To: design team
Subject: corded hair straightener, kick-off

Retail customers in the UK ask us for a slim mains hair straightener for home and travel. One hand clamps a lock of dry hair between two hot plates and draws it to the ends. Many users also turn the iron with hair wrapped round it, to make curls. We plan 200,000 a year.

**Targets**
- Body at most 280 mm long, 32 mm wide and 40 mm deep when shut, leaving out the cord and whatever protects it at its exit. At most 200 g without the cord.
- Takes a lock 60 mm wide, and grips fine hair along the whole plate.
- Opens by itself to at least 40 mm at the plates' tips. At most 8 N at the middle of the body brings the plates together.
- At the same place it survives a 150 N squeeze and a 30 N pull that forces it further open. Users let it fly open: allow for 10,000 times.
- At least three heat settings, the gentlest below 190 °C and the hottest above 200 °C. The gripping hand must not change them.
- Hot within two minutes on 230 V; usable on 100 to 240 V; sessions of 30 minutes.
- If the control fails, the plates must not run away, and something independent must cut off the heat for good.
- The cord must not twist up in use, and its anchorage holds 30 N (IEC 60335-1). The plug fits BS 1363 sockets.
- Neither hair nor fingertips can get into the moving works.

Use is indoors, and IEC 60335-2-23 applies.

We assemble small appliances and have the suppliers usual in that trade: die casting, machining, rubber and plastics moulding, wire forming, sheet metal, extrusion, glass and ceramics, surface finishing, electronics and catalogue parts.

**Design reasoning**

## What the hand does to the hinge

The body will be about 250 mm long, so the hand acts some 93 mm ahead of a pivot near the cord end. The plates' middle lies 165 mm ahead of it. A 150 N squeeze then puts 150 × 93 / 165 = 85 N on the plates and 65 N on the pivot.

The 30 N opening pull is worse. An opening stop hidden behind the pivot has a lever of only about 7 mm, so it takes (30 × 93 + 215) / 7 = 430 N, where 215 N mm comes from the opening spring. The pivot takes about 465 N. Of these two loads the pull is the harder on the hinge, but the blow when the jaws fly open sizes it.

## One fixed body and one swinging arm

Two equal arms hinged at their ends would look simplest, but the cord would have to enter one of them. The cord must turn, and its sliding contacts are 20 mm tall. Even at the 40 mm depth limit an arm has only about 16 mm inside.

So one arm runs the full 253.5 mm and carries a fixed rear cover, 44 mm long. The cord enters near the middle of this rear body, which is 34.4 mm deep. The short arm starts at 44.3 mm and reaches into the cover with a tongue. About 114 mm remains for the hand before the plate units begin.

Flat-backed arms would crease a curl at their edges. Both backs are therefore half round, 28 mm wide and 15 mm deep.

## Opening wide, closing lightly

The plates' tips lie 201 mm ahead of the pivot. An angle of 12° would open them 42 mm, with only 2 mm in hand; 15° gives 52 mm.

A torsion spring round the pin is the obvious choice. It would need 440 N mm when shut, hence 1.55 mm wire at 1,200 MPa, and five coils would take 7.8 mm, more than the tongue's 7 mm passage. The short arm's heater leads need that passage.

A compression spring 37 mm ahead of the pin leaves it free. With 0.7 mm stainless wire, 7.4 mm outside and 11 active coils, its rate is 70,000 × 0.7⁴ / (8 × 6.7³ × 11) = 0.63 N/mm. From 32 mm free it is pressed to 13.3 mm, which gives 11.9 N, or 11.9 × 37 / 93 = 4.7 N at the hand. Open, it still gives 5.8 N.

Hair must not reach this spring. A shroud on each inner cover screens it. They overlap by at least half a millimetre when open, and the inner one slides into a cup in the short arm as the jaws close.

## A tongue that takes the blow

The tongue turns on a 3 mm steel pin. The pin is tight in two cheeks of the long shell (2.98 mm) and free in the tongue (3.04 mm). That clearance over the tongue's 14.8 mm width lets the tip skew by 0.04 × 220 / 14.8 = 0.6 mm.

Let go, the spring releases (5.8 + 11.9) / 2 × 9.55 = 84 mJ, and the tongue's tail strikes its ledges. The tongue's root is rounded to 1 mm, and 2 mm gussets carry its walls on into the shell's back.

With 3 mm walls the blow would put up to 76 MPa on the tongue's eye, too close to the 80 MPa that the resin bears for 10,000 blows. The walls are therefore 4 mm thick. That raises the section modulus at the eye from 48 to 63 mm³, and the stress falls to 76 × 48 / 63 = 58 MPa. A stiffer tongue is struck up to 11% harder, which makes 64 MPa.

## Plates that find each other

With fixed plates, an error of 0.1° leaves 0.13 mm open over a 72 mm plate, more than a hair's thickness. Each plate therefore floats on two silicone cushions and can sink 0.6 mm.

The plate is an aluminium extrusion, 72 × 23 mm, with a heater channel and two hooked legs. It clicks into a carrier of glass-filled PPS. Clipping it straight into the shell fails: the shells are glass-filled PBT, which melts at about 225 °C, and with the control stuck on the plate can reach 230 °C before its fuse opens. ABS shells would soften even at the rim, which I estimate at 120 to 140 °C beside the plates.

## Heat that limits itself

A plain resistance heater relies on its control; if that sticks on, only a fuse remains. I choose PTC ceramic heaters, whose resistance climbs steeply when hot. They limit themselves at 270 °C, and by estimate hold the plates near 246 °C with the control stuck on. Cold, each has 600 ohm and takes 230² / 600 = 88 W.

A bowed steel clamp presses each heater to its plate through a flat shim. A thermistor lies in one groove of the long plate and a thermal fuse in the other. This fuse cuts off both heaters, but it can't feel the short plate. So the short plate has a fuse of its own, crimped into its heater's live lead.

Fuses for 260 °C would allow a setting of 230 °C, but would stay shut at 246 °C. These are rated 230 °C: they open between 220 and 230 °C and hold to 210 °C. The top setting is therefore 205 °C.

The control board lies in the long arm. One button steps through four settings from 170 to 205 °C, each with its lamp. The button's dome stands only 0.4 mm proud and its switch needs 5 N. The controller is also to lock the setting five seconds after the last press, until two quick presses free it; its circuit and this lock aren't in the model yet.

## A cord that turns, without an earth

A fixed cord would twist with every curl. Here the cord's end is moulded into a rotor with two brass slip rings, each touched by a bronze leaf. The rotor's 11 mm flange bears inside a 9 mm opening, so a pull goes into the rear cover and not into the contacts.

An earthed iron needs a third ring. The rotor already ends 15 mm from the rear face, just short of the column round the cover's screw. So the iron is double insulated: heaters, fuses and thermistor come in polyimide, and the leads have three-layer PTFE.

## Making 200,000 a year

Shells, covers and tip caps are injection moulded in PBT-GF30 V0 with a straight pull, which asks for draft and even walls. The pivot holes run across the pull, so they are drilled and reamed afterwards. Carriers are moulded in PPS, the lens strip in clear polycarbonate and the button in ABS.

Plates are sawn from one extruded section, tumbled and anodised. Shims, clamps and contacts are stamped from strip; cushions and sensor pads are die-cut from silicone sheet. Rings are cut from tube, and the spring is coiled. Rotor and bend guard are moulded over the cord in turn. Three plated ABS caps hide the outer screws. Heaters, fuses, thermistor, switch, splices, pin, screws and the corded plug are bought.

## Order of assembly

1. Slide heater, shim and clamp into each plate, lay a fuse in each and the thermistor in the long arm's, and click on the carriers.
2. Weld a tip cap into each shell, add the cushions and hook the plate unit under the cap.
3. Fit contacts, lens strip, button and the wired board in the long shell.
4. Screw on the inner covers and press in their caps.
5. Splice the short arm's leads, stand the spring on its spigot, bring the arm down and press in the pin.
6. Lay the finished cord end in its saddle, then fit the rear cover, its screw and its cap.

## Check against the brief

**Size:** met, at 253.5 × 28 × 34.8 mm over the button, where 280 × 32 × 40 mm is allowed. **Mass:** estimated at 150 g, to be weighed. **Lock width:** met, with 72 mm plates for a 60 mm lock. **Grip on fine hair:** to be tested.

**Opening:** met, 52 mm at the plates' tips against the 40 mm asked. Even with half the iron's mass in the short arm, its weight makes about 88 N mm against the spring's 215. **Closing force:** met, 4.7 N, or 5.7 N when the hand also lifts the short arm; the limit is 8 N.

**Squeeze:** to be tested. The pivot's 65 N × 93 mm on a half-tube section of about 125 mm³ gives some 50 MPa at the rim. **Opening pull:** to be tested; the tongue sees about 47 MPa at its eye. **Flying open:** to be tested, and the thinnest margin. I estimate up to 64 MPa at the eye, where the resin bears about 80 MPa for 10,000 blows. A broken tongue would leave a hot arm hanging on its mains leads. Walls of 4 mm can hide voids, so the first mouldings are to be cut open at the eye.

**Settings:** to be tested; four are planned, from 170 to 205 °C, and the short plate has no thermistor of its own. **Guard against the gripping hand:** to be tested. **Warm-up:** at most 90 s estimated on 230 V, to be tested. **100 to 240 V:** likely to be missed at 100 V, and to be tested. On 100 V a cold heater gets only about 100² / 600 = 17 W, and less when hot, so warming takes several minutes, little is left for the hair and the top setting may be out of reach. Heaters of lower resistance would cure that, but load fuse, rings and switches far more on 230 V. Would the buyer accept slow, gentle heat on 100 V?

**Thirty-minute sessions:** to be tested. The rim beside the plates may still reach the PBT's long-term rating or slightly pass it, though well below the 205 °C to which it keeps its shape. If the measured rim passes that rating, the shells need a resin rated higher before release.

**Control failure:** missed on 100 V, and to be tested on 230 V. With the control stuck on at 230 V, the heaters alone should hold the plates near 246 °C. Each plate's fuse opens at 230 °C at the latest, 246 − 230 = 16 °C lower, and cuts off its heater for good. In normal use the fuses hold to 210 °C, only 5 °C above the top setting. The test must therefore also show that the short plate, without a thermistor, doesn't open its fuse. On 100 V the heaters are too weak to open the fuses: by estimate the plates then settle near 205 °C, but the heat stays on. On 120 V a heater gives about 12 W at 220 °C, no more than its plate loses, so a fuse may stay shut there too. Heaters of lower resistance would cure this as well, at the same price.

**Cord:** the rotor has no stop, so it can turn without end; that the cord turns it before twisting is to be tested. The 30 N anchorage needs a pull test of the guard's bond to the sheath. **Plug:** met, BS 1363 with a 3 A fuse. **Moving works:** covered at both ends of travel, to be confirmed with a test finger, and with loose hair, which is thinner than the play of at least 0.5 mm round the inner shroud. If hair gets in, the shrouds must overlap further or fit closer. **IEC 60335-2-23:** to be tested. **Volume:** every process suits it; not costed.

The model that follows has no cure for the slow heat on 100 V, nor for the heat that stays on there when the control fails. Both hold up its release: the first until the buyer has answered, the second until the heat is cut off there too.

design.py (build123d, millimetres) builds the pieces and their assembly, and ends with product, the parts list, where each made piece names the folder of its shop programs. Its other words: bodies: what moves as one, the first standing still; joins: how the copies of a body hold; joints: a tree, each at 0 in the pose drawn; stops: copies that meet at the end of a range; followers: pushed along until they touch; springs: their two ends; cables: drawn only; order: each copy with the way it comes from, and how far; show: about six seconds of the product at work; bends: pressed aside as the other moves; in_place: wound, tied or threaded where it sits; yearly: how many are made in a year; spec: the ratings, loads, sizes and flows of such a product. Part 1 of 2:

FILE: design.py
"""Corded hair straightener: two half-round arms with floating plates, a hidden pivot and a swivel cord."""
from functools import cache
from math import cos, hypot, radians, sin, tan

from build123d import *

# Each arm is drawn with x from the cord end to the tip, its rim on z = 0 and its round back below.

# Arms
LENGTH, DEPTH = 253.5, 15
WIDTH = 28
WALL, COVER_WALL, THIN, PLAY = 1.8, 2.1, 1.2, 0.1
LIP, REBATE = 1, 1.6  # the step in the rim that takes the inner covers
DRAFT, SHELL_DRAFT = 1, 1.5
END_R, NOSE_R, EDGE_R = 13, 14, 1.2  # corners of the outline at the cord end and at the tip; the cord end's creases
ROOT_R = 0.5  # at the foot of bosses
NOSE_X, NOSE_BACK, NOSE_DOWN = 240.5, 24, 56  # where the nose starts to fall, and the centre of its curve from there
OVAL_X, OVAL_L, OVAL_W, OVAL_DEEP = 223, 43, 6, 0.3
GAP, OPEN = 4.4, 15  # between the rims when shut; angle at rest
COVER_END, SHORT_START = 44, 44.3
LONG_INNER_START = 42  # tucked under the rear cover

# Hinge
PIVOT_X, PIVOT_Z, PIN_D, PIN_L = 34, 7.6, 3, 22
PIN_SEAT, EYE_D = 2.98, 3.04  # reamed: the pin is tight in the cheeks and runs in the tongue, which keeps the tips within 0.7 mm
TONGUE_START, TONGUE_W, TONGUE_H, TONGUE_WALL, TONGUE_FLOOR, TONGUE_R = 25, 15, 7.5, 4, 2.2, 1  # its walls carry the blow at the eye
GUSSET_END, GUSSET_T = 61, 2
CHEEK_START, CHEEK_L, CHEEK_T, CHEEK_OVER, CHEEK_PLAY, STOP_X, STOP_W = 25.5, 15.5, 1.6, 4.5, 0.2, 27, 4  # the contacts' leads pass between the stops
SPRING_X, SPRING_D, SPRING_WIRE, SPRING_COILS, SPRING_FREE = 71, 7.4, 0.7, 11, 32
CUP_RAMP = (46.5, 64)

# Shrouds
SHROUD_START, SHROUD_X, SHROUD_R, SHROUD_STEP, SHROUD_PLAY = 45.8, 69.5, 7, 0.15, 0.45
INNER_SHROUD_H, OUTER_SHROUD_H = 3.9, 4
SHROUD_SLOPE = 16.5  # steeper than the open arm, so that the shrouds never part

# Screw caps, and the 2.2 mm thread-forming screws
CAP_D, CAP_WELL, CAP_H = 11, 3.7, 3.6
COVER_CAP_X, LONG_CAP_X, SHORT_CAP_X = 17.5, 87, 73
CRUSH, CRUSH_D, CRUSH_RIBS = 0.15, 0.8, 8  # crush ribs stand this far into what they grip
GATE_POCKET = (2, 0.5, 1)  # in the foot of a cap, for its gate's vestige: wide, deep, high
SCREW_D, SCREW_L, HEAD_D, HEAD_H = 2.2, 8, 4.2, 1.8
PILOT, CLEAR, BOSS_D, WELL_D, SLEEVE_D = 1.75, 2.5, 4.6, 4.8, 7
FRONT_SCREW_X, COVER_SCREW_X, SCREW_SEAT = 151.5, 19, -4.4

# Plate units, drawn about the middle of the plate
PLATE_X, PLATE_L, PLATE_T, PLATE_R = 199, 72, 1.4, 0.8
BLOCK_L, BLOCK_TOP, PLATE_PLAY = 4.8, 1.5, 0.3
PLATE_W, WEB, LEG_END, HOOK, HOOK_TOP = 23, 1, -3.5, 0.6, -0.4
HEATER = (60, 8, 3.2)  # stock PTC element
CHANNEL_W, CHANNEL_MOUTH, CLAMP_ROOM, SHIM_T = 8.4, 6, 1.4, 0.5
CLAMP_T, CLAMP_CROWN, CLAMP_ANGLE, CLAMP_R, CLAMP_HOLE = 0.5, 20, 5, 2, 2.5
CLAMP_FREE = 7  # degrees that its knees are bent further than it sits: 28 N on the heater
SQUEEZE = 0.5  # cushions and pads are drawn this far into what they press on
TRAY_FLOOR, TRAY_R, BARB, BARB_L, BARB_X, WINDOW_TOP = -8.3, 6, 0.55, 5, 17, -4.2
SINK, TAB_TOP, TAB_L, TAB_W = 0.6, -4, 2.2, 8
LEAD_SLOT, LEAD_SLOT_X, LEAD_Y = (4, 15), -32.5, 1.5
SENSOR_D, SENSOR_L, SENSOR_PLAY, SENSOR_PAD = 3, 12, 0.8, (12, 3, 3)  # fuse and thermistor, over their sleeves
CUSHION_D, CUSHION_H, CUSHION_X = 5, 5, 22  # 40 Shore A: a plate sinks from 7 N and is down at 18 N

# Controls
LAMP_X, LAMP_PITCH, LAMP_D, BUTTON_X, BUTTON_D, PROUD = 123.5, 6.5, 2.4, 110, 6, 0.3
BUTTON_PROUD, BUTTON_CROWN = 0.4, 0.6  # its low dome: over the skin, and over its own edge
BOARD_START, BOARD_END, BOARD_W, BOARD_T, BOARD_Z = 46, 147, 19, 1.2, -4.8
BOARD_SCREWS = (76, 117.5)
SWITCH_W, SWITCH_H, SWITCH_BODY, SWITCH_KNOB, SWITCH_TRAVEL = 6, 4.3, 3.5, 3.5, 0.25  # 6 x 6 tactile switch
BUTTON_PLAY = 0.2  # over the switch
PADS = {"live": (48.5, 6.5), "neutral": (48.5, -7.5), "long return": (55.5, -6.5), "short return": (52, -6.5),
        "long heater": (71.5, 7.5), "short heater": (68, 7.5), "sense": (104.5, -5.4), "sense return": (108, -7.6)}
SPLICE_D, SPLICE_L, SPLICES, SOCKET_D, SOCKET_TOP = 4.5, 12, (38, 30), 3.42, -8  # they stand in sockets under the tongue

# Swivel and cord
CORD_Z, CORD_D, COLLAR_D, COLLAR_L = 4.5, 5.5, 12.6, 3.6
GUARD_D, GUARD_SLOT, GUARD_PITCH = 10, 1.8, 3.8
GUARD_L, GUARD_TIP_D, GUARD_CORE_D = 33, 8.4, 6.8
NECK_D, FLANGE_D, FLANGE_X, FLANGE_T, KEY_D = 8.6, 11, 3.2, 1.1, 10.4
RINGS = {"live": (4.7, 8), "neutral": (10.8, 6)}  # start and diameter
RING_L, RING_T, CORE_D, LEAD_D = 3.5, 0.5, 1.9, 1.1
SADDLE_X, SADDLE_T, SADDLE_W, SADDLE_PLAY = 9.5, 1.4, 18, 0.25  # the rotor's inner bearing, between the rings
RING_PROUD, THRUST_X, ROTOR_END = 0.2, 8.7, 15  # the rings over the rotor; its shoulder, 0.15 short of the saddle; its nose
SHEATH_END, STRAND_D, CORE_Z = 2, 1, (1.4, -0.3)
CONTACT_T, CONTACT_W, CONTACT_R, CONTACT_U, CONTACT_TAG, CONTACT_KNEE, CONTACT_BLADE = 0.3, 3, 0.9, 3, 9, 5.5, 18
CONTACT_LEAN, CONTACT_FREE = 5, 4.5  # degrees as it sits, and further when free: 0.9 mm and 0.8 N on its ring
TOOTH, TOOTH_SPAN, TAG_HOLE = 0.3, (2, 3.5), 1.5
LEAD_IN, LEAD_IN_ANGLE, POCKET_FLOOR, POCKET_TOP = 2.5, 30, -12, -7.5

ROOT = THIN - DEPTH  # bosses start here, inside the shell's wall
EYE_Z = GAP - PIVOT_Z
CAP_SEAT = CAP_WELL - DEPTH
CUP_DEEP = -CAP_SEAT - 2 * THIN  # its floor lies on the cap's seat
PLATE_TOP = GAP / 2
PLATE_BACK = PLATE_TOP - PLATE_T
LIPS_TOP = PLATE_BACK - HEATER[2] - SHIM_T - CLAMP_ROOM
SENSOR_Y = CHANNEL_W / 2 + WEB + (SENSOR_D + PLAY) / 2
LEG_Y = SENSOR_Y + (SENSOR_D + PLAY) / 2 + WEB
BARB_Z = HOOK_TOP + 1.5 * PLAY
TRAY_W = 2 * (LEG_Y + HOOK + 1.5 * PLAY + WEB)
WINDOW_Y = TRAY_W / 2 - WEB - THIN / 2
CARRIER_L = PLATE_L + 2 * (PLATE_PLAY + BLOCK_L)
INNER_END = PLATE_X - CARRIER_L / 2 - 4 * PLAY
CUSHION_SEAT = TRAY_FLOOR + SQUEEZE - CUSHION_H
SENSOR_FLOOR = PLATE_BACK - SENSOR_D - SENSOR_PAD[2] + SQUEEZE
CLAMP_RISE = CLAMP_ROOM - CLAMP_T
JOURNAL_R = (RINGS["neutral"][1] + SADDLE_PLAY) / 2 - RING_PROUD
BOARD_FACE = BOARD_Z - BOARD_T
BUTTON_FLANGE = WALL - DEPTH + 0.68  # where its rim meets the shell's curve
STROKE = BUTTON_PLAY + SWITCH_TRAVEL
SPLICE_TOP = WALL - DEPTH + SPLICE_L
LEAD_Z, LOW_Z = BOARD_Z + 1.4, BOARD_Z + 0.7  # the leads run between the board and the inner cover, and cross over the live one
LAMPS = [LAMP_X + i * LAMP_PITCH for i in range(4)]
UP = (Align.CENTER, Align.CENTER, Align.MIN)
FLIP = Rot(180, 0, 0)
SWUNG = Pos(PIVOT_X, 0, PIVOT_Z) * Rot(0, -OPEN, 0) * Pos(-PIVOT_X, 0, GAP - PIVOT_Z) * FLIP  # the short arm on the long one
LEAN = radians(CONTACT_LEAN)
CONTACTS = [Pos(x + RING_L / 2, side * (d / 2 / cos(LEAN) + (CORD_Z - POCKET_FLOOR - CONTACT_KNEE) * tan(LEAN)), POCKET_FLOOR) * Rot(0, 0, 90 * side)
            for (x, d), side in zip(RINGS.values(), (1, -1))]


def post(x, d, root, end, mode=Mode.ADD):
    """A drafted boss or well on the centre line, d across at its end."""
    with Locations(Plane((x, 0, root), z_dir=(0, 0, end - root))):
        Cone(d / 2 + abs(end - root) * tan(radians(DRAFT)), d / 2, abs(end - root), align=UP, mode=mode)


def boss(x, d, root, end):
    """A post that grows out of a wall, rounded at its foot."""
    post(x, d, root + (PLAY if root > end else -PLAY), end)
    fillet(edges(Select.NEW), ROOT_R)


def bore(x, d, z0, z1):
    with Locations((x, 0, (z0 + z1) / 2)):
        Cylinder(d / 2, abs(z1 - z0), mode=Mode.SUBTRACT)


def brick(x0, x1, width, z0, z1, mode=Mode.ADD):
    with Locations(((x0 + x1) / 2, 0, (z0 + z1) / 2)):
        Box(abs(x1 - x0), width, abs(z1 - z0), mode=mode)


def rib(x, y, length, width, root, end, mode=Mode.ADD):
    """A rib or pocket with half the usual draft, length by width at its end."""
    grow = 2 * abs(end - root) * tan(radians(0.6 * DRAFT))
    with BuildSketch(Plane((x, y, root), x_dir=(1, 0, 0), z_dir=(0, 0, end - root))) as foot:
        Rectangle(length + grow, width + grow)
    extrude(foot.sketch, amount=abs(end - root), taper=0.6 * DRAFT, mode=mode)


def pivot_hole(z, d):
    with Locations(Plane.XZ.shift_origin((PIVOT_X, 0, 0)).location * Pos(0, z)):
        Cylinder(d / 2, PIN_L, mode=Mode.SUBTRACT)


def plan(inset, end=None):
    """An arm's outline at its rim, before the round back trims its sides; with an end it is cut square there."""
    with BuildSketch(Plane.XY.rotated((180, 0, 0))) as outline:
        with Locations((LENGTH / 2, 0)):
            Rectangle(LENGTH - 2 * inset, WIDTH + 1 - 2 * inset)
        for corners, radius in ((0, END_R), (-1, NOSE_R)):
            fillet(outline.vertices().group_by(Axis.X)[corners], radius - inset)
        if end:
            Rectangle(2 * (end - inset), 2 * WIDTH, mode=Mode.INTERSECT)
    return outline.sketch


@cache
def hull(inset=0, depth=DEPTH, start=0, end=None):
    """An arm's solid form, inset from its skin; with a start it begins at the short arm's slanted end.

    The nose's facets meet the round back in a sharp diagonal crease."""
    a = radians(SHELL_DRAFT)
    radius = (WIDTH / 2 - depth * tan(a)) / (1 / cos(a) - tan(a))
    side, low = (radius - inset) * cos(a), radius - depth - (radius - inset) * sin(a)
    with BuildPart() as form:
        with BuildSketch(Plane.YZ.offset(-1)):
            with BuildLine():
                Polyline((side, low), (side - low * tan(a), 0), (low * tan(a) - side, 0), (-side, low))
                ThreePointArc((-side, low), (0, inset - depth), (side, low))
            make_face()
        extrude(amount=LENGTH + 2)
        extrude(plan(inset, end), amount=depth + 1, taper=SHELL_DRAFT, mode=Mode.INTERSECT)
        if start:
            split(bisect_by=Plane((start, 0, 0), z_dir=(1, 0, tan(radians(OPEN - SHELL_DRAFT)))).offset(inset))
        if not inset or start and inset <= LIP:
            creases = [e for e in form.edges() if min(e.bounding_box().size.Y, e.bounding_box().size.Z) > 0.5]
            fillet([e for e in creases if e.center().X < (end or LENGTH) / 2], EDGE_R - inset)
    return form.part


@cache
def under_face(drop=0):
    """All that lies more than drop below an arm's inner face, which falls away at the nose."""
    with BuildPart() as below:
        with BuildSketch(Plane.XZ):
            with Locations((NOSE_X - NOSE_BACK, -NOSE_DOWN)):
                Circle(hypot(NOSE_BACK, NOSE_DOWN) - drop)
                Rectangle(2 * LENGTH, 4 * NOSE_DOWN, align=(Align.MAX, Align.CENTER))
            with Locations((0, -drop)):
                Rectangle(3 * LENGTH, 2 * LENGTH, align=(Align.CENTER, Align.MIN), mode=Mode.SUBTRACT)
            with Locations((0, WALL - DEPTH)):
                Rectangle(3 * LENGTH, 2 * NOSE_DOWN, align=(Align.CENTER, Align.MAX))
        extrude(amount=2 * WIDTH, both=True)
    return below.part


def hollow_back(cap_x, depth=DEPTH, start=0, end=None, wall=WALL):
    """A half-round back of even wall, with the seat of one screw cap."""
    with BuildPart() as room:
        add(hull(wall, depth, start, end))
        post(cap_x, CAP_D + 2 * THIN, -depth, CAP_WELL + THIN - depth, Mode.SUBTRACT)
    with BuildPart() as back:
        add(hull(0, depth, start, end))
        add(room.part, mode=Mode.SUBTRACT)
        bore(cap_x, CAP_D, -depth - 1, CAP_WELL - depth)
    return back.part


def arm_shell(start, cap_x, screw_x):
    """What the two shells share: rebate, nose, oval, cushion seats and the inner cover's fixings."""
    with BuildPart() as oval:
        with BuildSketch(Plane.XY.offset(-DEPTH - 1)):
            with Locations((OVAL_X, 0)):
                SlotOverall(OVAL_L, OVAL_W)
        extrude(amount=WALL + 1)
        add(hull(OVAL_DEEP), mode=Mode.SUBTRACT)
    with BuildPart() as shell:
        add(hollow_back(cap_x, start=start))
        add([oval.part, hull(LIP, start=start) - under_face(REBATE)], mode=Mode.SUBTRACT)
        add(under_face(), mode=Mode.INTERSECT)
        for x in (PLATE_X - CUSHION_X, PLATE_X + CUSHION_X):
            boss(x, CUSHION_D + 2 * THIN, ROOT, CUSHION_SEAT + THIN)
            bore(x, CUSHION_D, CUSHION_SEAT, 0)
        boss(FRONT_SCREW_X, BOSS_D, ROOT, SCREW_SEAT - THIN)
        bore(FRONT_SCREW_X, PILOT, WALL - DEPTH, 0)
        bore(screw_x, CLEAR, CAP_SEAT - 1, 0)
    return shell.part


def make_long_shell(reamed=True):
    with BuildPart() as ribs:
        for side in (1, -1):  # the opening stop, under the tongue's tail
            rib(STOP_X, side * (TONGUE_W + 2 - STOP_W) / 2, CHEEK_T, STOP_W, -DEPTH, PIVOT_Z)
        with Locations(SWUNG):
            brick(0, PIVOT_X, WIDTH, -DEPTH, 0, Mode.SUBTRACT)
        for side in (1, -1):
            rib(CHEEK_START + CHEEK_L / 2, side * (TONGUE_W / 2 + CHEEK_PLAY + CHEEK_T / 2), CHEEK_L, CHEEK_T, -DEPTH, PIVOT_Z + CHEEK_OVER)
        rib(SADDLE_X, 0, SADDLE_T - 2 * PLAY, SADDLE_W, -DEPTH, CORD_Z + JOURNAL_R - 1)
        with BuildSketch(Plane.YZ.offset(SADDLE_X)):
            with Locations((0, CORD_Z + JOURNAL_R)):
                SlotCenterToCenter(2 * JOURNAL_R, 2 * JOURNAL_R, rotation=90)
        extrude(amount=SADDLE_T, both=True, mode=Mode.SUBTRACT)
        rib(SADDLE_X, JOURNAL_R / 2, 2 * SADDLE_T, 1.8, CORD_Z, POCKET_TOP + 2, Mode.SUBTRACT)  # the live lead's way
        for place in CONTACTS:  # a pocket for each contact's foot
            x, y, _ = (place * Pos(CONTACT_T - CONTACT_U / 2, 0)).position
            rib(x, y, CONTACT_W + 2 * THIN, CONTACT_U + 2 * THIN, -DEPTH, POCKET_TOP)
            rib(x, y, CONTACT_W + PLAY, CONTACT_U - PLAY, POCKET_TOP, POCKET_FLOOR, Mode.SUBTRACT)
        add(under_face(REBATE + 1) - hull(WALL / 2), mode=Mode.SUBTRACT)
    with BuildPart() as shell:
        add([arm_shell(0, LONG_CAP_X, LONG_CAP_X), ribs.part])
        post(LONG_CAP_X, SLEEVE_D, CAP_SEAT + THIN, BOARD_Z + 1)  # keeps the plated cap's screw 8 mm of creepage from the board
        post(LONG_CAP_X, BOSS_D + 3 * PLAY, BOARD_Z + 1, CAP_SEAT + THIN, Mode.SUBTRACT)
        boss(COVER_SCREW_X, BOSS_D, ROOT, SCREW_SEAT - THIN)
        bore(COVER_SCREW_X, PILOT, WALL - DEPTH, 0)
        for x in BOARD_SCREWS:
            boss(x, BOSS_D, ROOT, BOARD_FACE)
            bore(x, PILOT, BOARD_Z - SCREW_L - 0.6, 0)
        for x in SPLICES:
            boss(x, SOCKET_D + 2 * THIN, ROOT, SOCKET_TOP)
            bore(x, SOCKET_D, WALL - DEPTH, 0)
        for x in LAMPS:
            bore(x, LAMP_D + 2 * PLAY, -DEPTH - 1, 0)
        bore(BUTTON_X, BUTTON_D + 4 * PLAY, -DEPTH - 1, 0)
        if reamed:
            pivot_hole(PIVOT_Z, PIN_SEAT)
    return shell.part


def make_short_shell(reamed=True):
    reach, top = SHORT_START + 2 * WALL - TONGUE_START, Vector(SHORT_START + WALL, 0, -REBATE - 3 * PLAY)
    with BuildPart() as tongue:
        rib(TONGUE_START + reach / 2, 0, reach, TONGUE_W - 2 * PLAY, 0, -TONGUE_H)
        add(hull(WALL / 2, start=SHORT_START), mode=Mode.SUBTRACT)
    with BuildPart() as gussets:  # carry the tongue's walls on into the shell's back
        for side in (1, -1):
            rib((SHORT_START + GUSSET_END) / 2, side * (TONGUE_W - TONGUE_WALL) / 2, GUSSET_END - SHORT_START, GUSSET_T, -DEPTH, top.Z)
        split(bisect_by=Plane(top + (WEB, 0, 0), z_dir=(top.Z - ROOT, 0, GUSSET_END - top.X - WEB)), keep=Keep.BOTTOM)
        add(hull(2 * WALL / 3, start=SHORT_START), mode=Mode.INTERSECT)
    with BuildPart() as shell:
        add(arm_shell(SHORT_START, SHORT_CAP_X, SPRING_X))
        add(tongue.part)
        fillet(edges(Select.NEW), TONGUE_R)  # the root takes the blow when the jaws fly open
        add(gussets.part)
        rib(TONGUE_START + WALL + reach / 2, 0, reach, TONGUE_W - 2 * TONGUE_WALL, 0, TONGUE_FLOOR - TONGUE_H, Mode.SUBTRACT)  # the leads' way
        if reamed:
            pivot_hole(EYE_Z, EYE_D)
    return shell.part


def cover_windows():
    """The rear cover's saddle for the rotor's neck, and its window for the tongue."""
    with BuildPart() as windows:
        with BuildSketch(Plane.YZ.offset(FLANGE_X)):
            with Locations((0, -CORD_Z)):
                Circle(NECK_D / 2 + 2 * PLAY)
                Trapezoid(NECK_D + 8 * PLAY, CORD_Z, 90 - SHELL_DRAFT, align=(Align.CENTER, Align.MAX), rotation=180)
        extrude(amount=-DEPTH)
        rib(COVER_END, 0, 4 * WALL, TONGUE_W + 1, 0, -GAP - TONGUE_H - 3.5)
    return windows.part

def make_rear_cover():
    depth, seat, start, end = DEPTH + GAP, -SCREW_SEAT, SADDLE_X, COVER_SCREW_X - WELL_D / 2 - THIN / 2
    with BuildPart() as lip:  # locates in the long shell's rebate
        for inset, mode in ((LIP + PLAY / 2, Mode.ADD), (COVER_WALL - PLAY / 4, Mode.SUBTRACT)):
            with BuildSketch():
                add(plan(inset))
                Rectangle(2 * LENGTH, WIDTH - 2 * inset, mode=Mode.INTERSECT)
            extrude(amount=THIN, dir=(0, 0, 1), mode=mode)
        brick(FLANGE_X + FLANGE_T, LONG_INNER_START - 3 * PLAY, WIDTH, 0, THIN, Mode.INTERSECT)
    with BuildPart() as cover:
        add([hollow_back(COVER_CAP_X, depth, end=COVER_END, wall=COVER_WALL), lip.part])
        post(COVER_SCREW_X, WELL_D + 2 * THIN, CAP_WELL - depth, seat + THIN)
        rib(SADDLE_X, 0, SADDLE_T - 2 * PLAY, JOURNAL_R, THIN - depth, -CORD_Z - JOURNAL_R)  # shuts the saddle over the rotor
        rib((start + end) / 2, 0, end - start, THIN, THIN - depth, -CORD_Z - JOURNAL_R - WEB)
        bore(COVER_CAP_X, CAP_D, -depth, CAP_WELL - depth)
        post(COVER_SCREW_X, WELL_D, CAP_WELL - depth, seat, Mode.SUBTRACT)
        bore(COVER_SCREW_X, CLEAR, 0, depth)
        add(cover_windows(), mode=Mode.SUBTRACT)
    return cover.part


def inner_cover(start):
    """What the two inner covers share: the panel, the wall over the carrier's tab and a screw well."""
    with BuildPart() as cover:
        add(hull(LIP + PLAY))
        brick(start, INNER_END, WIDTH, -REBATE, 0, Mode.INTERSECT)
        brick(INNER_END - THIN, INNER_END, 2 * TAB_W, TAB_TOP, -REBATE)
        boss(FRONT_SCREW_X, WELL_D + 2 * THIN, -REBATE, SCREW_SEAT - THIN)
        post(FRONT_SCREW_X, WELL_D, 0, SCREW_SEAT, Mode.SUBTRACT)
        bore(FRONT_SCREW_X, CLEAR, -DEPTH, 0)
    return cover.part


def shroud(radius, start, z0, z1, step=0):
    """A drafted form with a round front, from its root at z0 to z1; its flat sides may stand a step further in."""
    with BuildPart() as form:
        with BuildSketch(Plane((SHROUD_X, 0, z0), x_dir=(1, 0, 0), z_dir=(0, 0, z1 - z0))):
            Rectangle(SHROUD_X - start, 2 * (radius - step), align=(Align.MAX, Align.CENTER))
            Circle(radius - step)
        extrude(amount=abs(z1 - z0), taper=DRAFT)
        if step:
            post(SHROUD_X, 2 * (radius - abs(z1 - z0) * tan(radians(DRAFT))), z0, z1)
    return form.part

def make_long_inner_cover():
    with BuildPart() as guard:
        add(shroud(SHROUD_R, SHROUD_START, 0, DEPTH, SHROUD_STEP))
        add(shroud(SHROUD_R - THIN, SHROUD_START + THIN, DEPTH, 0), mode=Mode.SUBTRACT)
        split(bisect_by=Plane(Pos(SHROUD_START, 0, INNER_SHROUD_H) * Rot(0, -SHROUD_SLOPE, 0)), keep=Keep.BOTTOM)
    with BuildPart() as cover:
        add([inner_cover(LONG_INNER_START), guard.part])
        boss(LONG_CAP_X, BOSS_D, -REBATE, CAP_SEAT + THIN)
        for end, top in ((SHROUD_START + THIN / 2, INNER_SHROUD_H - PLAY), (SHORT_START + LIP, PIVOT_Z - 1)):  # a fin screens the gap behind the shroud
            rib((LONG_INNER_START + end) / 2 + PLAY, 0, end - LONG_INNER_START - 2 * PLAY, THIN, 0, top)
        bore(LONG_CAP_X, PILOT, -DEPTH, CAP_SEAT + SCREW_L)
        post(LONG_CAP_X, PILOT - 3 * PLAY, CAP_SEAT + SCREW_L, -REBATE, Mode.SUBTRACT)  # cored down to the wall
        post(SPRING_X, SPRING_D - 2 * SPRING_WIRE - 1, 0, 3)  # spigot for the spring
        post(SPRING_X, SPRING_D - 2 * SPRING_WIRE - 3, -REBATE, 2, Mode.SUBTRACT)
    return cover.part


def cup(grow):
    """The hollow in the short arm that the inner shroud enters, grown by a wall."""
    (x0, x1), slope = CUP_RAMP, Vector(-CUP_DEEP, 0, CUP_RAMP[0] - CUP_RAMP[1])
    with BuildPart() as form:
        add(shroud(SHROUD_R + SHROUD_PLAY + grow, SHORT_START, 0, -CUP_DEEP - grow))
        split(bisect_by=Plane((x0, 0, 0), z_dir=slope).offset(grow), keep=Keep.BOTTOM)
    return form.part


def make_short_inner_cover():
    inside, start = SHROUD_R + SHROUD_PLAY, SHORT_START + LIP + 4 * PLAY
    with BuildPart() as guard:
        add(shroud(inside + THIN, SHORT_START - 1, 0, OUTER_SHROUD_H))
        add(shroud(inside + 1.5 * PLAY, SHORT_START - 2, OUTER_SHROUD_H, 0), mode=Mode.SUBTRACT)
        add(cup(THIN) & hull(WALL + 2 * PLAY))
        brick(0, start, WIDTH, -DEPTH, DEPTH, Mode.SUBTRACT)
    with BuildPart() as cover:
        add([inner_cover(start), guard.part])
        add(cup(0), mode=Mode.SUBTRACT)
        post(SPRING_X, BOSS_D - 2 * PLAY, -CUP_DEEP, CAP_SEAT + SCREW_L + 1.5)  # the boss is the spring's spigot too
        bore(SPRING_X, PILOT, -DEPTH, CAP_SEAT + SCREW_L + 0.6)
    return cover.part


def make_tip_cap():
    """The inner face of the nose, welded ultrasonically into the shell's rebate."""
    start = 2 * PLATE_X - INNER_END
    with BuildPart() as cap:
        add(hull(LIP + PLAY) & under_face())
        add(under_face(REBATE), mode=Mode.SUBTRACT)
        brick(0, start, WIDTH, -DEPTH, 1, Mode.SUBTRACT)
        brick(start, start + THIN, 2 * TAB_W, TAB_TOP, -REBATE)  # wall over the carrier's tab
    return cap.part


def plate_section():
    """Face, a lipped channel for the heater, and two hooked legs; between leg and channel is a groove for fuse or thermistor."""
    edge, wall, mouth = PLATE_W / 2, CHANNEL_W / 2, CHANNEL_MOUTH / 2
    half = [(edge, PLATE_TOP), (edge, PLATE_BACK), (LEG_Y, PLATE_BACK), (LEG_Y, HOOK_TOP), (LEG_Y + HOOK, HOOK_TOP), (LEG_Y + HOOK, HOOK_TOP - WEB),
            (LEG_Y, LEG_END), (LEG_Y - WEB, LEG_END), (LEG_Y - WEB, PLATE_BACK), (wall + WEB, PLATE_BACK), (wall + WEB, LIPS_TOP - WEB),
            (mouth, LIPS_TOP - WEB), (mouth, LIPS_TOP), (wall, LIPS_TOP), (wall, PLATE_BACK)]
    with BuildSketch(Plane.YZ) as section:
        Polygon(*[(-y, z) for y, z in half], *reversed(half), align=None)
        fillet(section.vertices().filter_by(lambda v: v.Y < PLATE_TOP - PLAY), 2 * PLAY)
        fillet(section.vertices().group_by(Axis.Y)[-1], PLATE_R)
    return section.sketch


def make_plate():
    with BuildPart() as plate:
        extrude(plate_section(), amount=PLATE_L / 2, both=True)
    return plate.part


def tray(side=0, floor=0):
    """The carrier's round-bottomed form, less a wall at its sides and one at its floor and ends."""
    with BuildPart() as form:
        with BuildSketch(Plane.XY.rotated((180, 0, 0)).offset(-PLATE_BACK)):
            Rectangle(PLATE_L + 2 * (PLATE_PLAY + THIN - floor), TRAY_W - 2 * side)
        extrude(amount=PLATE_BACK - TRAY_FLOOR - floor, taper=DRAFT)
        fillet(form.edges().filter_by(Axis.X).group_by(Axis.Z)[0], TRAY_R - side)
    return form.part


def barb_windows():
    """The room under the carrier's four barbs, open to its back."""
    with BuildPart() as windows:
        for x in (-BARB_X, BARB_X):
            for side in (1, -1):
                rib(x, side * WINDOW_Y, BARB_L + 2 * PLAY, THIN, TRAY_FLOOR, BARB_Z)
                rib(x, side * (WINDOW_Y + THIN), BARB_L + 2 * PLAY, 2 * THIN, TRAY_FLOOR, WINDOW_TOP)
    return windows.part


def make_carrier():
    """A tray round the plate's legs, which screens the shell from them, with a raised block and a retaining tab at each end."""
    inner, outer, width, skirt = PLATE_L / 2 + PLATE_PLAY, CARRIER_L / 2, WIDTH - 2 * (LIP + 2 * PLAY), SINK - REBATE
    wall, tip = TRAY_W / 2 - WEB, LEG_Y + HOOK - BARB
    with BuildPart() as block:
        brick(inner, outer, width, skirt, BLOCK_TOP)
        fillet(block.edges().filter_by(Axis.Z).group_by(Axis.X)[-1], 1.5)
        fillet(block.faces().sort_by(Axis.Z)[-1].edges(), 0.4)
        brick(inner + THIN, outer - THIN, width - 2 * THIN, skirt, BLOCK_TOP - THIN, Mode.SUBTRACT)
        brick(outer - THIN, outer, TAB_W, TAB_TOP, skirt)
        brick(outer - THIN, outer + TAB_L, TAB_W, TAB_TOP - THIN, TAB_TOP)
        with BuildSketch(Plane.YZ.offset(BARB_X)):  # barbs that click behind the plate's hooks
            Polygon((tip, BARB_Z), (wall + WEB / 2, BARB_Z), (wall + WEB / 2, PLATE_BACK), (wall, PLATE_BACK), (tip, BARB_Z + 0.3), align=None)
            mirror(about=Plane.YZ)
        extrude(amount=BARB_L / 2, both=True)
        mirror(about=Plane.YZ)
    with BuildPart() as cradles:  # a rib under each pad, and end stops that reach into the plate's groove, under the leads
        for y in (-SENSOR_Y, SENSOR_Y):
            rib(0, y, SENSOR_L + 2 * SENSOR_PLAY + WEB, 1.6, TRAY_FLOOR + THIN, SENSOR_FLOOR)
            for side in (1, -1):
                rib(side * (SENSOR_L / 2 + SENSOR_PLAY + WEB / 2), y, WEB, 2, TRAY_FLOOR + THIN, PLATE_BACK - 0.7 * SENSOR_D)
    with BuildPart() as carrier:
        add([tray() - tray(WEB, THIN), block.part, cradles.part])
        add(barb_windows(), mode=Mode.SUBTRACT)
        brick(LEAD_SLOT_X - LEAD_SLOT[0] / 2, LEAD_SLOT_X + LEAD_SLOT[0] / 2, LEAD_SLOT[1], TRAY_FLOOR, 0, Mode.SUBTRACT)
        brick(-inner, 0, 1.5 * THIN, TRAY_FLOOR, TRAY_FLOOR + THIN)  # a bar between the two lead slots
        stop = inner + THIN / 2 - HEATER[0] / 2 - 5 * PLAY
        for side in (1, -1):  # stops for the heater and its clamp
            rib(side * (inner + THIN / 2 - stop / 2), 0, stop, THIN, TRAY_FLOOR + THIN, -1)
    return carrier.part


def make_heater_shim():
    """Covers the heater's film, so that the clamp slides and bears on steel."""
    with BuildPart() as shim:
        with BuildSketch():
            RectangleRounded(*HEATER[:2], WEB)
        extrude(amount=SHIM_T)
    return shim.part


def make_heater_clamp():
    """A bowed strip: its feet lie flat on the channel's lips, and its crown presses shim and heater to the plate."""
    crown, run = CLAMP_CROWN / 2, CLAMP_RISE / tan(radians(CLAMP_ANGLE))
    half = [(crown, CLAMP_RISE), (crown + run, 0), (HEATER[0] / 2, 0)]
    with BuildPart() as clamp:
        with BuildSketch(Plane.XZ.shift_origin((0, 0, CLAMP_T / 2))):
            with BuildLine():
                FilletPolyline(*[(-x, z) for x, z in reversed(half)], *half, radius=CLAMP_R + CLAMP_T / 2)
            trace(line_width=CLAMP_T)
        extrude(amount=HEATER[1] / 2, both=True)
        bore(0, CLAMP_HOLE, 0, DEPTH)
    return clamp.part


def make_cushion():
    with BuildPart() as cushion:
        Cylinder(CUSHION_D / 2, CUSHION_H, align=UP)
    return cushion.part


def make_sensor_pad():
    """Lies in the plate's groove, and presses the fuse or the thermistor onto the plate."""
    with BuildPart() as pad:
        Box(*SENSOR_PAD, align=UP)
    return pad.part


def gate_pocket():
    wide, deep, high = GATE_POCKET
    return Pos(0, CAP_D / 2, 0) * Box(wide, 2 * deep, high, align=UP)


def make_screw_cap():
    """A plated cup with a raised ring round a low dome; it stands on its skirt, and its crush ribs grip the well."""
    r, pocket = (CAP_D + PLAY / 2) / 2, gate_pocket()
    with BuildPart() as cap:
        with BuildSketch(Plane.XZ):
            with BuildLine():
                Polyline((0, CAP_H - 1.3), (r - WEB, CAP_H - 1.3), (r - WEB, 0), (r, 0), (r, CAP_H - 0.7), (r - 0.6, CAP_H - 0.1), (r - 1.1, CAP_H - 0.1), (r - 1.4, CAP_H - 0.3))
                TangentArc((0, CAP_H), (r - 1.4, CAP_H - 0.3), tangent=(1, 0))
                Line((0, CAP_H), (0, CAP_H - 1.3))
            make_face()
        revolve(axis=Axis.Z)
        with PolarLocations(CAP_D / 2 + CRUSH - CRUSH_D / 2, CRUSH_RIBS, 180 / CRUSH_RIBS):
            Cylinder(CRUSH_D / 2, CAP_H - 1.6, align=UP)
        add(pocket, mode=Mode.SUBTRACT)
    return cap.part


def make_lens_strip():
    back = WALL - DEPTH + 2 * PLAY
    with BuildPart() as strip:
        with BuildSketch(Plane.XY.offset(back)):
            with Locations((sum(LAMPS) / 4, 0)):
                SlotCenterToCenter(3 * LAMP_PITCH, LAMP_D + 1.6)
        extrude(amount=THIN)
        for x in LAMPS:
            post(x, LAMP_D - PLAY, back, -DEPTH - PROUD)
            post(x, LAMP_D - PLAY, back + THIN, BOARD_FACE - 1.5)  # light guide down to the LED
        fillet(strip.edges().filter_by(GeomType.CIRCLE).group_by(Axis.Z)[0], 0.8)
        for x in (LAMPS[0], LAMPS[2]):
            post(x + LAMP_PITCH / 2, 1.6, back + THIN, BOARD_FACE)  # legs that stand on the board
    return strip.part


def make_button():
    """A low dome that rises from the shell's back, with a flange behind the wall and a stem to the switch."""
    flange, face, knob = BUTTON_FLANGE, -DEPTH - BUTTON_PROUD, BOARD_FACE - SWITCH_H - BUTTON_PLAY
    crown, edge = (BUTTON_X, face), (BUTTON_X + (BUTTON_D - PLAY) / 2, face + BUTTON_CROWN)
    with BuildPart() as button:
        with BuildSketch(Plane.XZ):
            with BuildLine():
                TangentArc(crown, edge, tangent=(1, 0))
                Polyline(edge, (BUTTON_X + BUTTON_D / 2, flange), (BUTTON_X, flange), crown)
            make_face()
        revolve(axis=Axis((BUTTON_X, 0, 0), (0, 0, 1)))
        with Locations((BUTTON_X, 0, flange)):
            Cylinder(BUTTON_D / 2 + 1, WEB, align=UP)
        post(BUTTON_X, BUTTON_D - 2 * WEB, flange + WEB, face + 1.4, Mode.SUBTRACT)
        post(BUTTON_X, 1.8, face + 1.4, knob)
    return button.part


def make_board():
    with BuildPart() as board:
        with BuildSketch():
            with Locations(((BOARD_START + BOARD_END) / 2, 0)):
                RectangleRounded(BOARD_END - BOARD_START, BOARD_W, 1)
            with Locations(*[(x, 0) for x in BOARD_SCREWS]):
                Circle(CLEAR / 2, mode=Mode.SUBTRACT)
            with Locations((LONG_CAP_X, 0)):
                Circle(SLEEVE_D / 2 + 0.25, mode=Mode.SUBTRACT)
        extrude(amount=BOARD_T)
    return board.part


def turned(*points):
    """A solid about the cord's axis, from (x, diameter) pairs."""
    with BuildPart() as part:
        with BuildSketch():
            Polygon(*[(x, d / 2) for x, d in points], align=None)
        revolve(axis=Axis.X)
    return part.part


def cord_end():
    """The stripped cord with its two rings, as it is laid in the rotor's mould.

    Each core is spot-welded inside its ring while that is still loose and open at both ends."""
    with BuildPart() as end:
        add(turned((-2 * GUARD_L, 0), (-2 * GUARD_L, CORD_D), (SHEATH_END, CORD_D), (SHEATH_END, 0)))
        for (x, d), side, height in zip(RINGS.values(), (1, -1), CORE_Z):
            with Locations(Plane.YZ.offset(SHEATH_END).location * Pos(0, height)):
                Cylinder(CORE_D / 2, x + RING_L / 2 + STRAND_D - SHEATH_END, align=UP)
            with Locations(Plane((x + RING_L / 2, 0, height), z_dir=(0, 0, side))):
                Cylinder(STRAND_D / 2, (d - RING_T) / 2 - height, align=UP)
            add(Pos(x, 0, 0) * ring(d))
    return end.part


def make_rotor():
    """Moulded over sheath, cores and rings. It turns in the rear wall and the saddle; its flange takes a pull on the cord, its shoulder a push."""
    d0, d1 = [d - 2 * RING_PROUD for _, d in RINGS.values()]
    tail, face = WEB - COLLAR_L, FLANGE_X + FLANGE_T
    with BuildPart() as rotor:
        add(turned((tail, 0), (tail, KEY_D), (tail + WEB, KEY_D), (tail + WEB, NECK_D), (FLANGE_X, NECK_D), (FLANGE_X, FLANGE_D), (face, FLANGE_D),
                   (face, d0), (THRUST_X, d0), (THRUST_X, d1), (ROTOR_END, d1), (ROTOR_END, 0)))
        add(cord_end(), mode=Mode.SUBTRACT)
        brick(tail, tail + 1.6, 2.5, -KEY_D, KEY_D, Mode.SUBTRACT)  # the guard fills these notches, and turns the rotor by them
    return rotor.part


def ring(d):
    return turned((0, d - 2 * RING_T), (0, d), (RING_L, d), (RING_L, d - 2 * RING_T))


def make_live_ring():
    return ring(RINGS["live"][1])


def make_neutral_ring():
    return ring(RINGS["neutral"][1])


def make_bend_guard():
    """Moulded over the rotor's tail and 30 mm of sheath, to which it fuses: the cord's anchorage and strain relief."""
    face, neck, tip = -2 * PLAY, -2 * PLAY - COLLAR_L, -GUARD_L
    with BuildPart() as guard:
        add(turned((face, CORD_D), (face, COLLAR_D), (neck + 0.5, COLLAR_D), (neck, COLLAR_D - 1), (neck, GUARD_D), (tip + 0.5, GUARD_TIP_D), (tip, GUARD_TIP_D - 1), (tip, CORD_D)))
        add(make_rotor(), mode=Mode.SUBTRACT)
        for i in range(14):  # slots on alternate sides
            with BuildSketch(Plane.XY.rotated((186 + 180 * (i % 2), 0, 0))):
                with Locations((neck - GUARD_SLOT / 2 - i * GUARD_PITCH / 2, GUARD_D / 2 + 0.2)):
                    Trapezoid(GUARD_SLOT + 0.2, (GUARD_D - GUARD_CORE_D) / 2 + 0.2, 76, align=(Align.CENTER, Align.MIN), rotation=180)
            revolve(axis=Axis.X, revolution_arc=168, mode=Mode.SUBTRACT)
    return guard.part


def make_contact():
    """A U-foot with a toothed solder tag, and a blade that rises on x = 0 and leans toward its ring."""
    t, a, (low, high) = CONTACT_T / 2, radians(LEAD_IN_ANGLE), TOOTH_SPAN
    back, lip = 3 * t - CONTACT_U, t - (CONTACT_BLADE - CONTACT_KNEE) * tan(LEAN)
    with BuildPart() as contact:
        with BuildSketch(Plane.XZ):
            with BuildLine():
                FilletPolyline((back, CONTACT_TAG), (back, t), (t, t), (t, CONTACT_KNEE), (lip, CONTACT_BLADE),
                               (lip + LEAD_IN * sin(a), CONTACT_BLADE + LEAD_IN * cos(a)), radius=CONTACT_R + t)
            trace(line_width=CONTACT_T)
        extrude(amount=CONTACT_W / 2, both=True)
        with BuildSketch(Plane.YZ.offset(back)):  # teeth that bite into the pocket's ends
            Polygon((-CONTACT_W / 2, low), (CONTACT_W / 2, low), (CONTACT_W / 2 + TOOTH, high), (-CONTACT_W / 2 - TOOTH, high), align=None)
        extrude(amount=t, both=True)
        with Locations((back, 0, CONTACT_TAG - CONTACT_W / 2)):
            Cylinder(TAG_HOLE / 2, 2 * CONTACT_T, rotation=(0, 90, 0), mode=Mode.SUBTRACT)
    return contact.part


# The spring stands between its two seats, and touches each at its rear edge.
SPRING_FOOT, SPRING_HEAD = Vector(SPRING_X, 0, 0), (SWUNG * Pos(SPRING_X, 0, -CUP_DEEP)).position
SPRING_AXIS = (SPRING_HEAD - SPRING_FOOT).normalized()
SPRING_L = round((SPRING_HEAD - SPRING_FOOT).length - SPRING_D / 2 * tan(radians(OPEN)), 2)
SPRING_PLACE = Plane(SPRING_FOOT - SPRING_AXIS * SPRING_D / 2 * SPRING_AXIS.X, z_dir=SPRING_AXIS).location


def make_spring():
    with BuildPart() as spring:
        Cylinder(SPRING_D / 2, SPRING_L, align=UP)
        bore(0, SPRING_D - 2 * SPRING_WIRE, 0, SPRING_L)
    return spring.part


def make_screw():
    with BuildPart() as screw:
        add(Rot(0, -90, 0) * turned((-SCREW_L, 0), (-SCREW_L, 0.4), (0.8 * SCREW_D - SCREW_L, SCREW_D), (0, SCREW_D), (0, HEAD_D), (1.1, HEAD_D), (HEAD_H, 2.8), (HEAD_H, 0)))
        brick(-1.1, 1.1, 0.5, 0.8, HEAD_H, Mode.SUBTRACT)
        brick(-0.25, 0.25, 2.2, 0.8, HEAD_H, Mode.SUBTRACT)
    return screw.part

def make_pin():
    with BuildPart() as pin:
        Cylinder(PIN_D / 2, PIN_L, align=UP)
        chamfer(pin.edges().filter_by(GeomType.CIRCLE), PIN_D / 10)
    return pin.part


def make_heater():
    with BuildPart() as heater:
        Box(*HEATER)
        fillet(heater.edges().filter_by(Axis.X), 0.5)
    return heater.part


def make_sensor():
    return turned((-SENSOR_L / 2, 0), (-SENSOR_L / 2, SENSOR_D), (SENSOR_L / 2, SENSOR_D), (SENSOR_L / 2, 0))


def make_splice():
    """A closed-end crimp in its nylon cap; both leads enter at x = 0."""
    d, mouth = SPLICE_D, SPLICE_L / 3
    return turned((0, d - 1), (0, d), (mouth, d), (mouth + 1, d - 1), (SPLICE_L - 0.5, d - 1), (SPLICE_L, d - 2), (SPLICE_L, 0), (mouth, 0), (mouth, d - 2))


def make_switch_body():
    with BuildPart() as body:
        Box(SWITCH_W, SWITCH_W, SWITCH_BODY, align=UP)
        with GridLocations(7.4, 4.5, 2, 2):
            Box(1.6, 0.7, 0.3, align=UP)
        bore(0, SWITCH_KNOB + 2 * PLAY, SWITCH_BODY - 0.8 - SWITCH_TRAVEL, SWITCH_H)
    return body.part


def make_switch_knob():
    with BuildPart() as knob:
        with Locations((0, 0, SWITCH_BODY - 0.8)):
            Cylinder(SWITCH_KNOB / 2, SWITCH_H - SWITCH_BODY + 0.8, align=UP)
    return knob.part


def make_plug():
    """BS 1363: live and neutral 6.35 x 4 x 17.7 on 22.2 centres, earth pin 4 x 8 x 22.7, 22.2 above them."""
    with BuildPart() as plug:
        with BuildSketch():
            Polygon((-24.5, -12), (24.5, -12), (24.5, 8), (12, 34), (-12, 34), (-24.5, 8), align=None)
            fillet(vertices(), 7)
        extrude(amount=21)
        fillet(plug.edges().group_by(Axis.Z)[0], 3)
        with Locations((-11.1, 0, 21), (11.1, 0, 21)):
            Box(6.35, 4, 17.7, align=UP)
        with Locations((0, 22.2, 21)):
            Box(4, 8, 22.7, align=UP)
        with Locations((0, -18, 8)):
            Cylinder(5, 14, rotation=(90, 0, 0))
    return plug.part


LONG = Pos(0, 0, WIDTH / 2) * Rot(0, -90, 90)
SHORT = LONG * SWUNG
ARMS = (LONG, SHORT)
COVER = LONG * FLIP
SWIVEL = LONG * Pos(0, 0, CORD_Z)
BOARD = LONG * Pos(0, 0, BOARD_Z) * FLIP
SENSOR_Z = PLATE_BACK - SENSOR_D / 2
PLUG = Pos(-194, -40, 0) * Rot(0, 0, 170)

if __name__ == "__main__":
    tip_cap, carrier, plate, heater, clamp = make_tip_cap(), make_carrier(), make_plate(), make_heater(), make_heater_clamp()
    cushion, pad, cap, screw, contact = make_cushion(), make_sensor_pad(), make_screw_cap(), make_screw(), make_contact()
    shim, splice = make_heater_shim(), make_splice()
    assembly = Compound(children=[
        LONG * make_long_shell(),  # Long shell-1
        SHORT * make_short_shell(),  # Short shell-1
        COVER * make_rear_cover(),  # Rear cover-1
        LONG * make_long_inner_cover(),  # Long inner cover-1
        SHORT * make_short_inner_cover(),  # Short inner cover-1
        *[arm * tip_cap for arm in ARMS],  # Tip cap
        *[arm * Pos(PLATE_X, 0, 0) * carrier for arm in ARMS],  # Carrier
        *[arm * Pos(PLATE_X, 0, 0) * plate for arm in ARMS],  # Plate
        *[arm * Pos(PLATE_X, 0, PLATE_BACK - HEATER[2] / 2) * heater for arm in ARMS],  # Heater
        *[arm * Pos(PLATE_X, 0, LIPS_TOP + CLAMP_ROOM) * shim for arm in ARMS],  # Heater shim
        *[arm * Pos(PLATE_X, 0, LIPS_TOP) * clamp for arm in ARMS],  # Heater clamp
        *[arm * Pos(PLATE_X + x, 0, CUSHION_SEAT) * cushion for arm in ARMS for x in (-CUSHION_X, CUSHION_X)],  # Cushion
        *[arm * Pos(PLATE_X, y, SENSOR_Z) * make_sensor() for arm, y in zip(ARMS, (SENSOR_Y, -SENSOR_Y))],  # Thermal fuse
        LONG * Pos(PLATE_X, -SENSOR_Y, SENSOR_Z) * make_sensor(),  # Thermistor-1
        *[arm * Pos(PLATE_X, y, SENSOR_FLOOR) * pad for arm, y in ((LONG, SENSOR_Y), (LONG, -SENSOR_Y), (SHORT, -SENSOR_Y))],  # Sensor pad
        BOARD * make_board(),  # Board-1
        BOARD * Pos(BUTTON_X, 0, BOARD_T) * make_switch_body(),  # Switch body-1
        BOARD * Pos(BUTTON_X, 0, BOARD_T) * make_switch_knob(),  # Switch knob-1
        LONG * make_button(),  # Button-1
        LONG * make_lens_strip(),  # Lens strip-1
        LONG * Pos(PIVOT_X, PIN_L / 2, PIVOT_Z) * Rot(90, 0, 0) * make_pin(),  # Pivot pin-1
        LONG * SPRING_PLACE * make_spring(),  # Spring-1
        SWIVEL * make_rotor(),  # Rotor-1
        SWIVEL * Pos(RINGS["live"][0], 0, 0) * make_live_ring(),  # Live ring-1
        SWIVEL * Pos(RINGS["neutral"][0], 0, 0) * make_neutral_ring(),  # Neutral ring-1
        SWIVEL * make_bend_guard(),  # Bend guard-1
        *[LONG * place * contact for place in CONTACTS],  # Contact
        *[LONG * Pos(x, 0, SPLICE_TOP) * Rot(0, 90, 0) * splice for x in SPLICES],  # Splice
        *[LONG * Pos(x, 0, BOARD_Z) * screw for x in BOARD_SCREWS],  # Screw
        *[arm * Pos(FRONT_SCREW_X, 0, SCREW_SEAT) * screw for arm in ARMS],  # Screw
        *[arm * Pos(x, 0, CAP_SEAT) * FLIP * screw for arm, x in zip(ARMS, (LONG_CAP_X, SPRING_X))],  # Screw
        LONG * Pos(COVER_SCREW_X, 0, SCREW_SEAT) * screw,  # Screw-7
        *[arm * Pos(x, 0, CAP_SEAT) * FLIP * cap for arm, x in zip(ARMS, (LONG_CAP_X, SHORT_CAP_X))],  # Screw cap
        LONG * Pos(COVER_CAP_X, 0, GAP - CAP_SEAT) * cap,  # Screw cap-3
        PLUG * make_plug(),  # Plug-1
    ])


def at(place, x, y, z):
    return tuple((place * Pos(x, y, z)).position)


def way(place, x, y, z):
    return tuple(Vector(at(place, x, y, z)) - place.position)


def cable(d, finish, *runs):
    """A cable through runs of (body, place, points); at each point it heads from the one before to the one after."""
    stops = [(body, Vector(at(place, *p))) for body, place, *points in runs for p in points]
    ways = [after[1] - before[1] for before, after in zip(stops[:1] + stops, stops[1:] + stops[-1:])]
    return {"d": d, "finish": finish, "through": [[body, tuple(p), tuple(w.normalized())] for (body, p), w in zip(stops, ways)]}


def made(folder, material, finish, **more):
    return {"folder": folder, "material": material, "finish": finish, **more}


def put(names, place=LONG, towards=(0, 0, 1), travel=30):
    return {"put": names.split(", "), "from": way(place, *towards), "travel": travel}


def plate_unit(n, arm):
    """The plate lies face down in a fixture. A stop holds the pasted heater and its shim while the clamp is pushed in from the tip.

    Its fuse, and in the long arm the thermistor, are laid in its grooves, each under a pad, and the carrier clicks on."""
    laid = (("Thermal fuse-1, Thermistor-1", "Sensor pad-1, Sensor pad-2"), ("Thermal fuse-2", "Sensor pad-3"))[n - 1]
    sensors = [put(names, arm, (0, 0, -1)) for names in laid]
    channel = [put(f"{name}-{n}", arm, (side, 0, 0), 75) for name, side in (("Heater", -1), ("Heater shim", 1), ("Heater clamp", 1))]
    return {"group": f"plate unit {n}", "steps": [{"put": [f"Plate-{n}"]}, *channel, *sensors, put(f"Carrier-{n}", arm, (0, 0, -1))]}


def fit_plate(n, arm):
    """The plate unit hooks under the tip cap."""
    return [put(f"Tip cap-{n}", arm), put(f"Cushion-{2 * n - 1}, Cushion-{2 * n}", arm), plate_unit(n, arm),
            {"put": [f"@plate unit {n}"], "path": [way(arm, -TAB_L - 0.3, 0, 0), way(arm, 0, 0, 30)]}]


def close_arm(n, arm, inner):
    """The inner cover shuts the plate unit and the leads in."""
    return [put(inner, arm), put(f"Screw-{n + 2}", arm), put(f"Screw-{n + 4}", arm, (0, 0, -1)), put(f"Screw cap-{n}", arm, (0, 0, -1))]


def from_heater(y):
    """From a heater's end, through the carrier's floor and past the front screw."""
    x, side = PLATE_X + LEAD_SLOT_X, y / abs(y)
    return [(PLATE_X - HEATER[0] / 2, y, -0.8), (x + 0.5, y, -2.5), (x - 0.5, y, -8), (x - 4, y, -10.6), (FRONT_SCREW_X + 4, 3.8 * side, -9),
            (FRONT_SCREW_X, 4.5 * side, -6), (BOARD_END, 4.4 * side, LEAD_Z)]


def from_sensor(side, n):
    """Lead n (1 or -1) of the fuse or the thermistor on that side, along the plate's groove and the same way."""
    x, y, end, z = PLATE_X + LEAD_SLOT_X, side * (SENSOR_Y + 0.6 * n), PLATE_X - SENSOR_L / 2, SENSOR_Z + 0.2
    return [(end, y, z), (end - 3, y, z), (x + 8, y, z - 0.5), (x + 1.5, y, -4), (x, y - 0.8 * side, -8), (x - 4, y - 1.4 * side, -10.2),
            (FRONT_SCREW_X + 3, y, -7.5), (BOARD_END + 1, y, LEAD_Z)]


def to_pad(name, side):
    """Down into a pad of the board, from the front (1) or the rear (-1)."""
    x, y = PADS[name]
    return [(x + 3 * side, y, LEAD_Z + 0.6), (x + 0.4 * side, y, LEAD_Z), (x, y, BOARD_Z)]


def from_splice(side, n):
    """Lead n (1 or -1) out of the splice whose leads lie on that side, in a loop that lets it be drawn out for crimping."""
    x, y = SPLICES[side < 0], side * 0.6 * n
    return [(x, y, SPLICE_TOP - SPLICE_L / 3), (x, y, SPLICE_TOP + 0.5), ((x + PIVOT_X) / 2, side * 2.8 + y, SPLICE_TOP + 1.2), (PIVOT_X, side * 3.6 + y, -7),
            (LONG_INNER_START - 2.5, side * 3.8 + y, -5)]


def over_hinge(side):
    """A lead from its splice, in a loop up through the tongue, and round the cup to the short arm's fuse (side 1) or heater."""
    end = from_sensor(-1, 1) if side > 0 else from_heater(LEAD_Y)
    return cable(LEAD_D, "white PTFE", ("frame", LONG, *from_splice(side, -1), (LONG_INNER_START - 2, side * 2.6, 1)),
                 ("arm", SHORT, (PIVOT_X + 6, -side * 2, -3), (SHORT_START + 4, -side * 2.2, -4.2), (GUSSET_END - 7, -side * 3.6, -6.5), (GUSSET_END - 6, -side * 8.4, -7),
                  (GUSSET_END - 2, -side * 10.1, -5), (SHORT_CAP_X + 8, -side * 10, -4.2), *end[::-1]))


def to_short_fuse():
    """From the short arm's heater, under the lip of the plate's channel and up into the groove beside it, to the fuse."""
    x = PLATE_X + LEAD_SLOT_X
    return cable(LEAD_D, "white PTFE", ("arm", SHORT, *from_heater(-LEAD_Y)[:2], (x - 0.2, -2.2, -5.6), (x + 0.5, -4.4, -6.5), (x + 3, 0.6 - SENSOR_Y, -5.8),
                                        *from_sensor(-1, -1)[2::-1]))


def from_contact(n, side):
    """From a contact's tag, past the cover's boss and between the cheeks."""
    x, y, z = (CONTACTS[n] * Pos(1.5 * CONTACT_T - CONTACT_U, 0, CONTACT_TAG - CONTACT_W / 2)).position
    notch = [(SADDLE_X, JOURNAL_R / 2, z)] if x < SADDLE_X else []
    return [(x + CONTACT_W / 2, y, z), *notch, (COVER_SCREW_X - 3.5, side * 3.3, z), (COVER_SCREW_X, side * 4.6, z), (STOP_X, side * 3.3, z),
            (STOP_X + 4, side * 6, z), (LONG_INNER_START - 2, side * 6.2, LEAD_Z)]
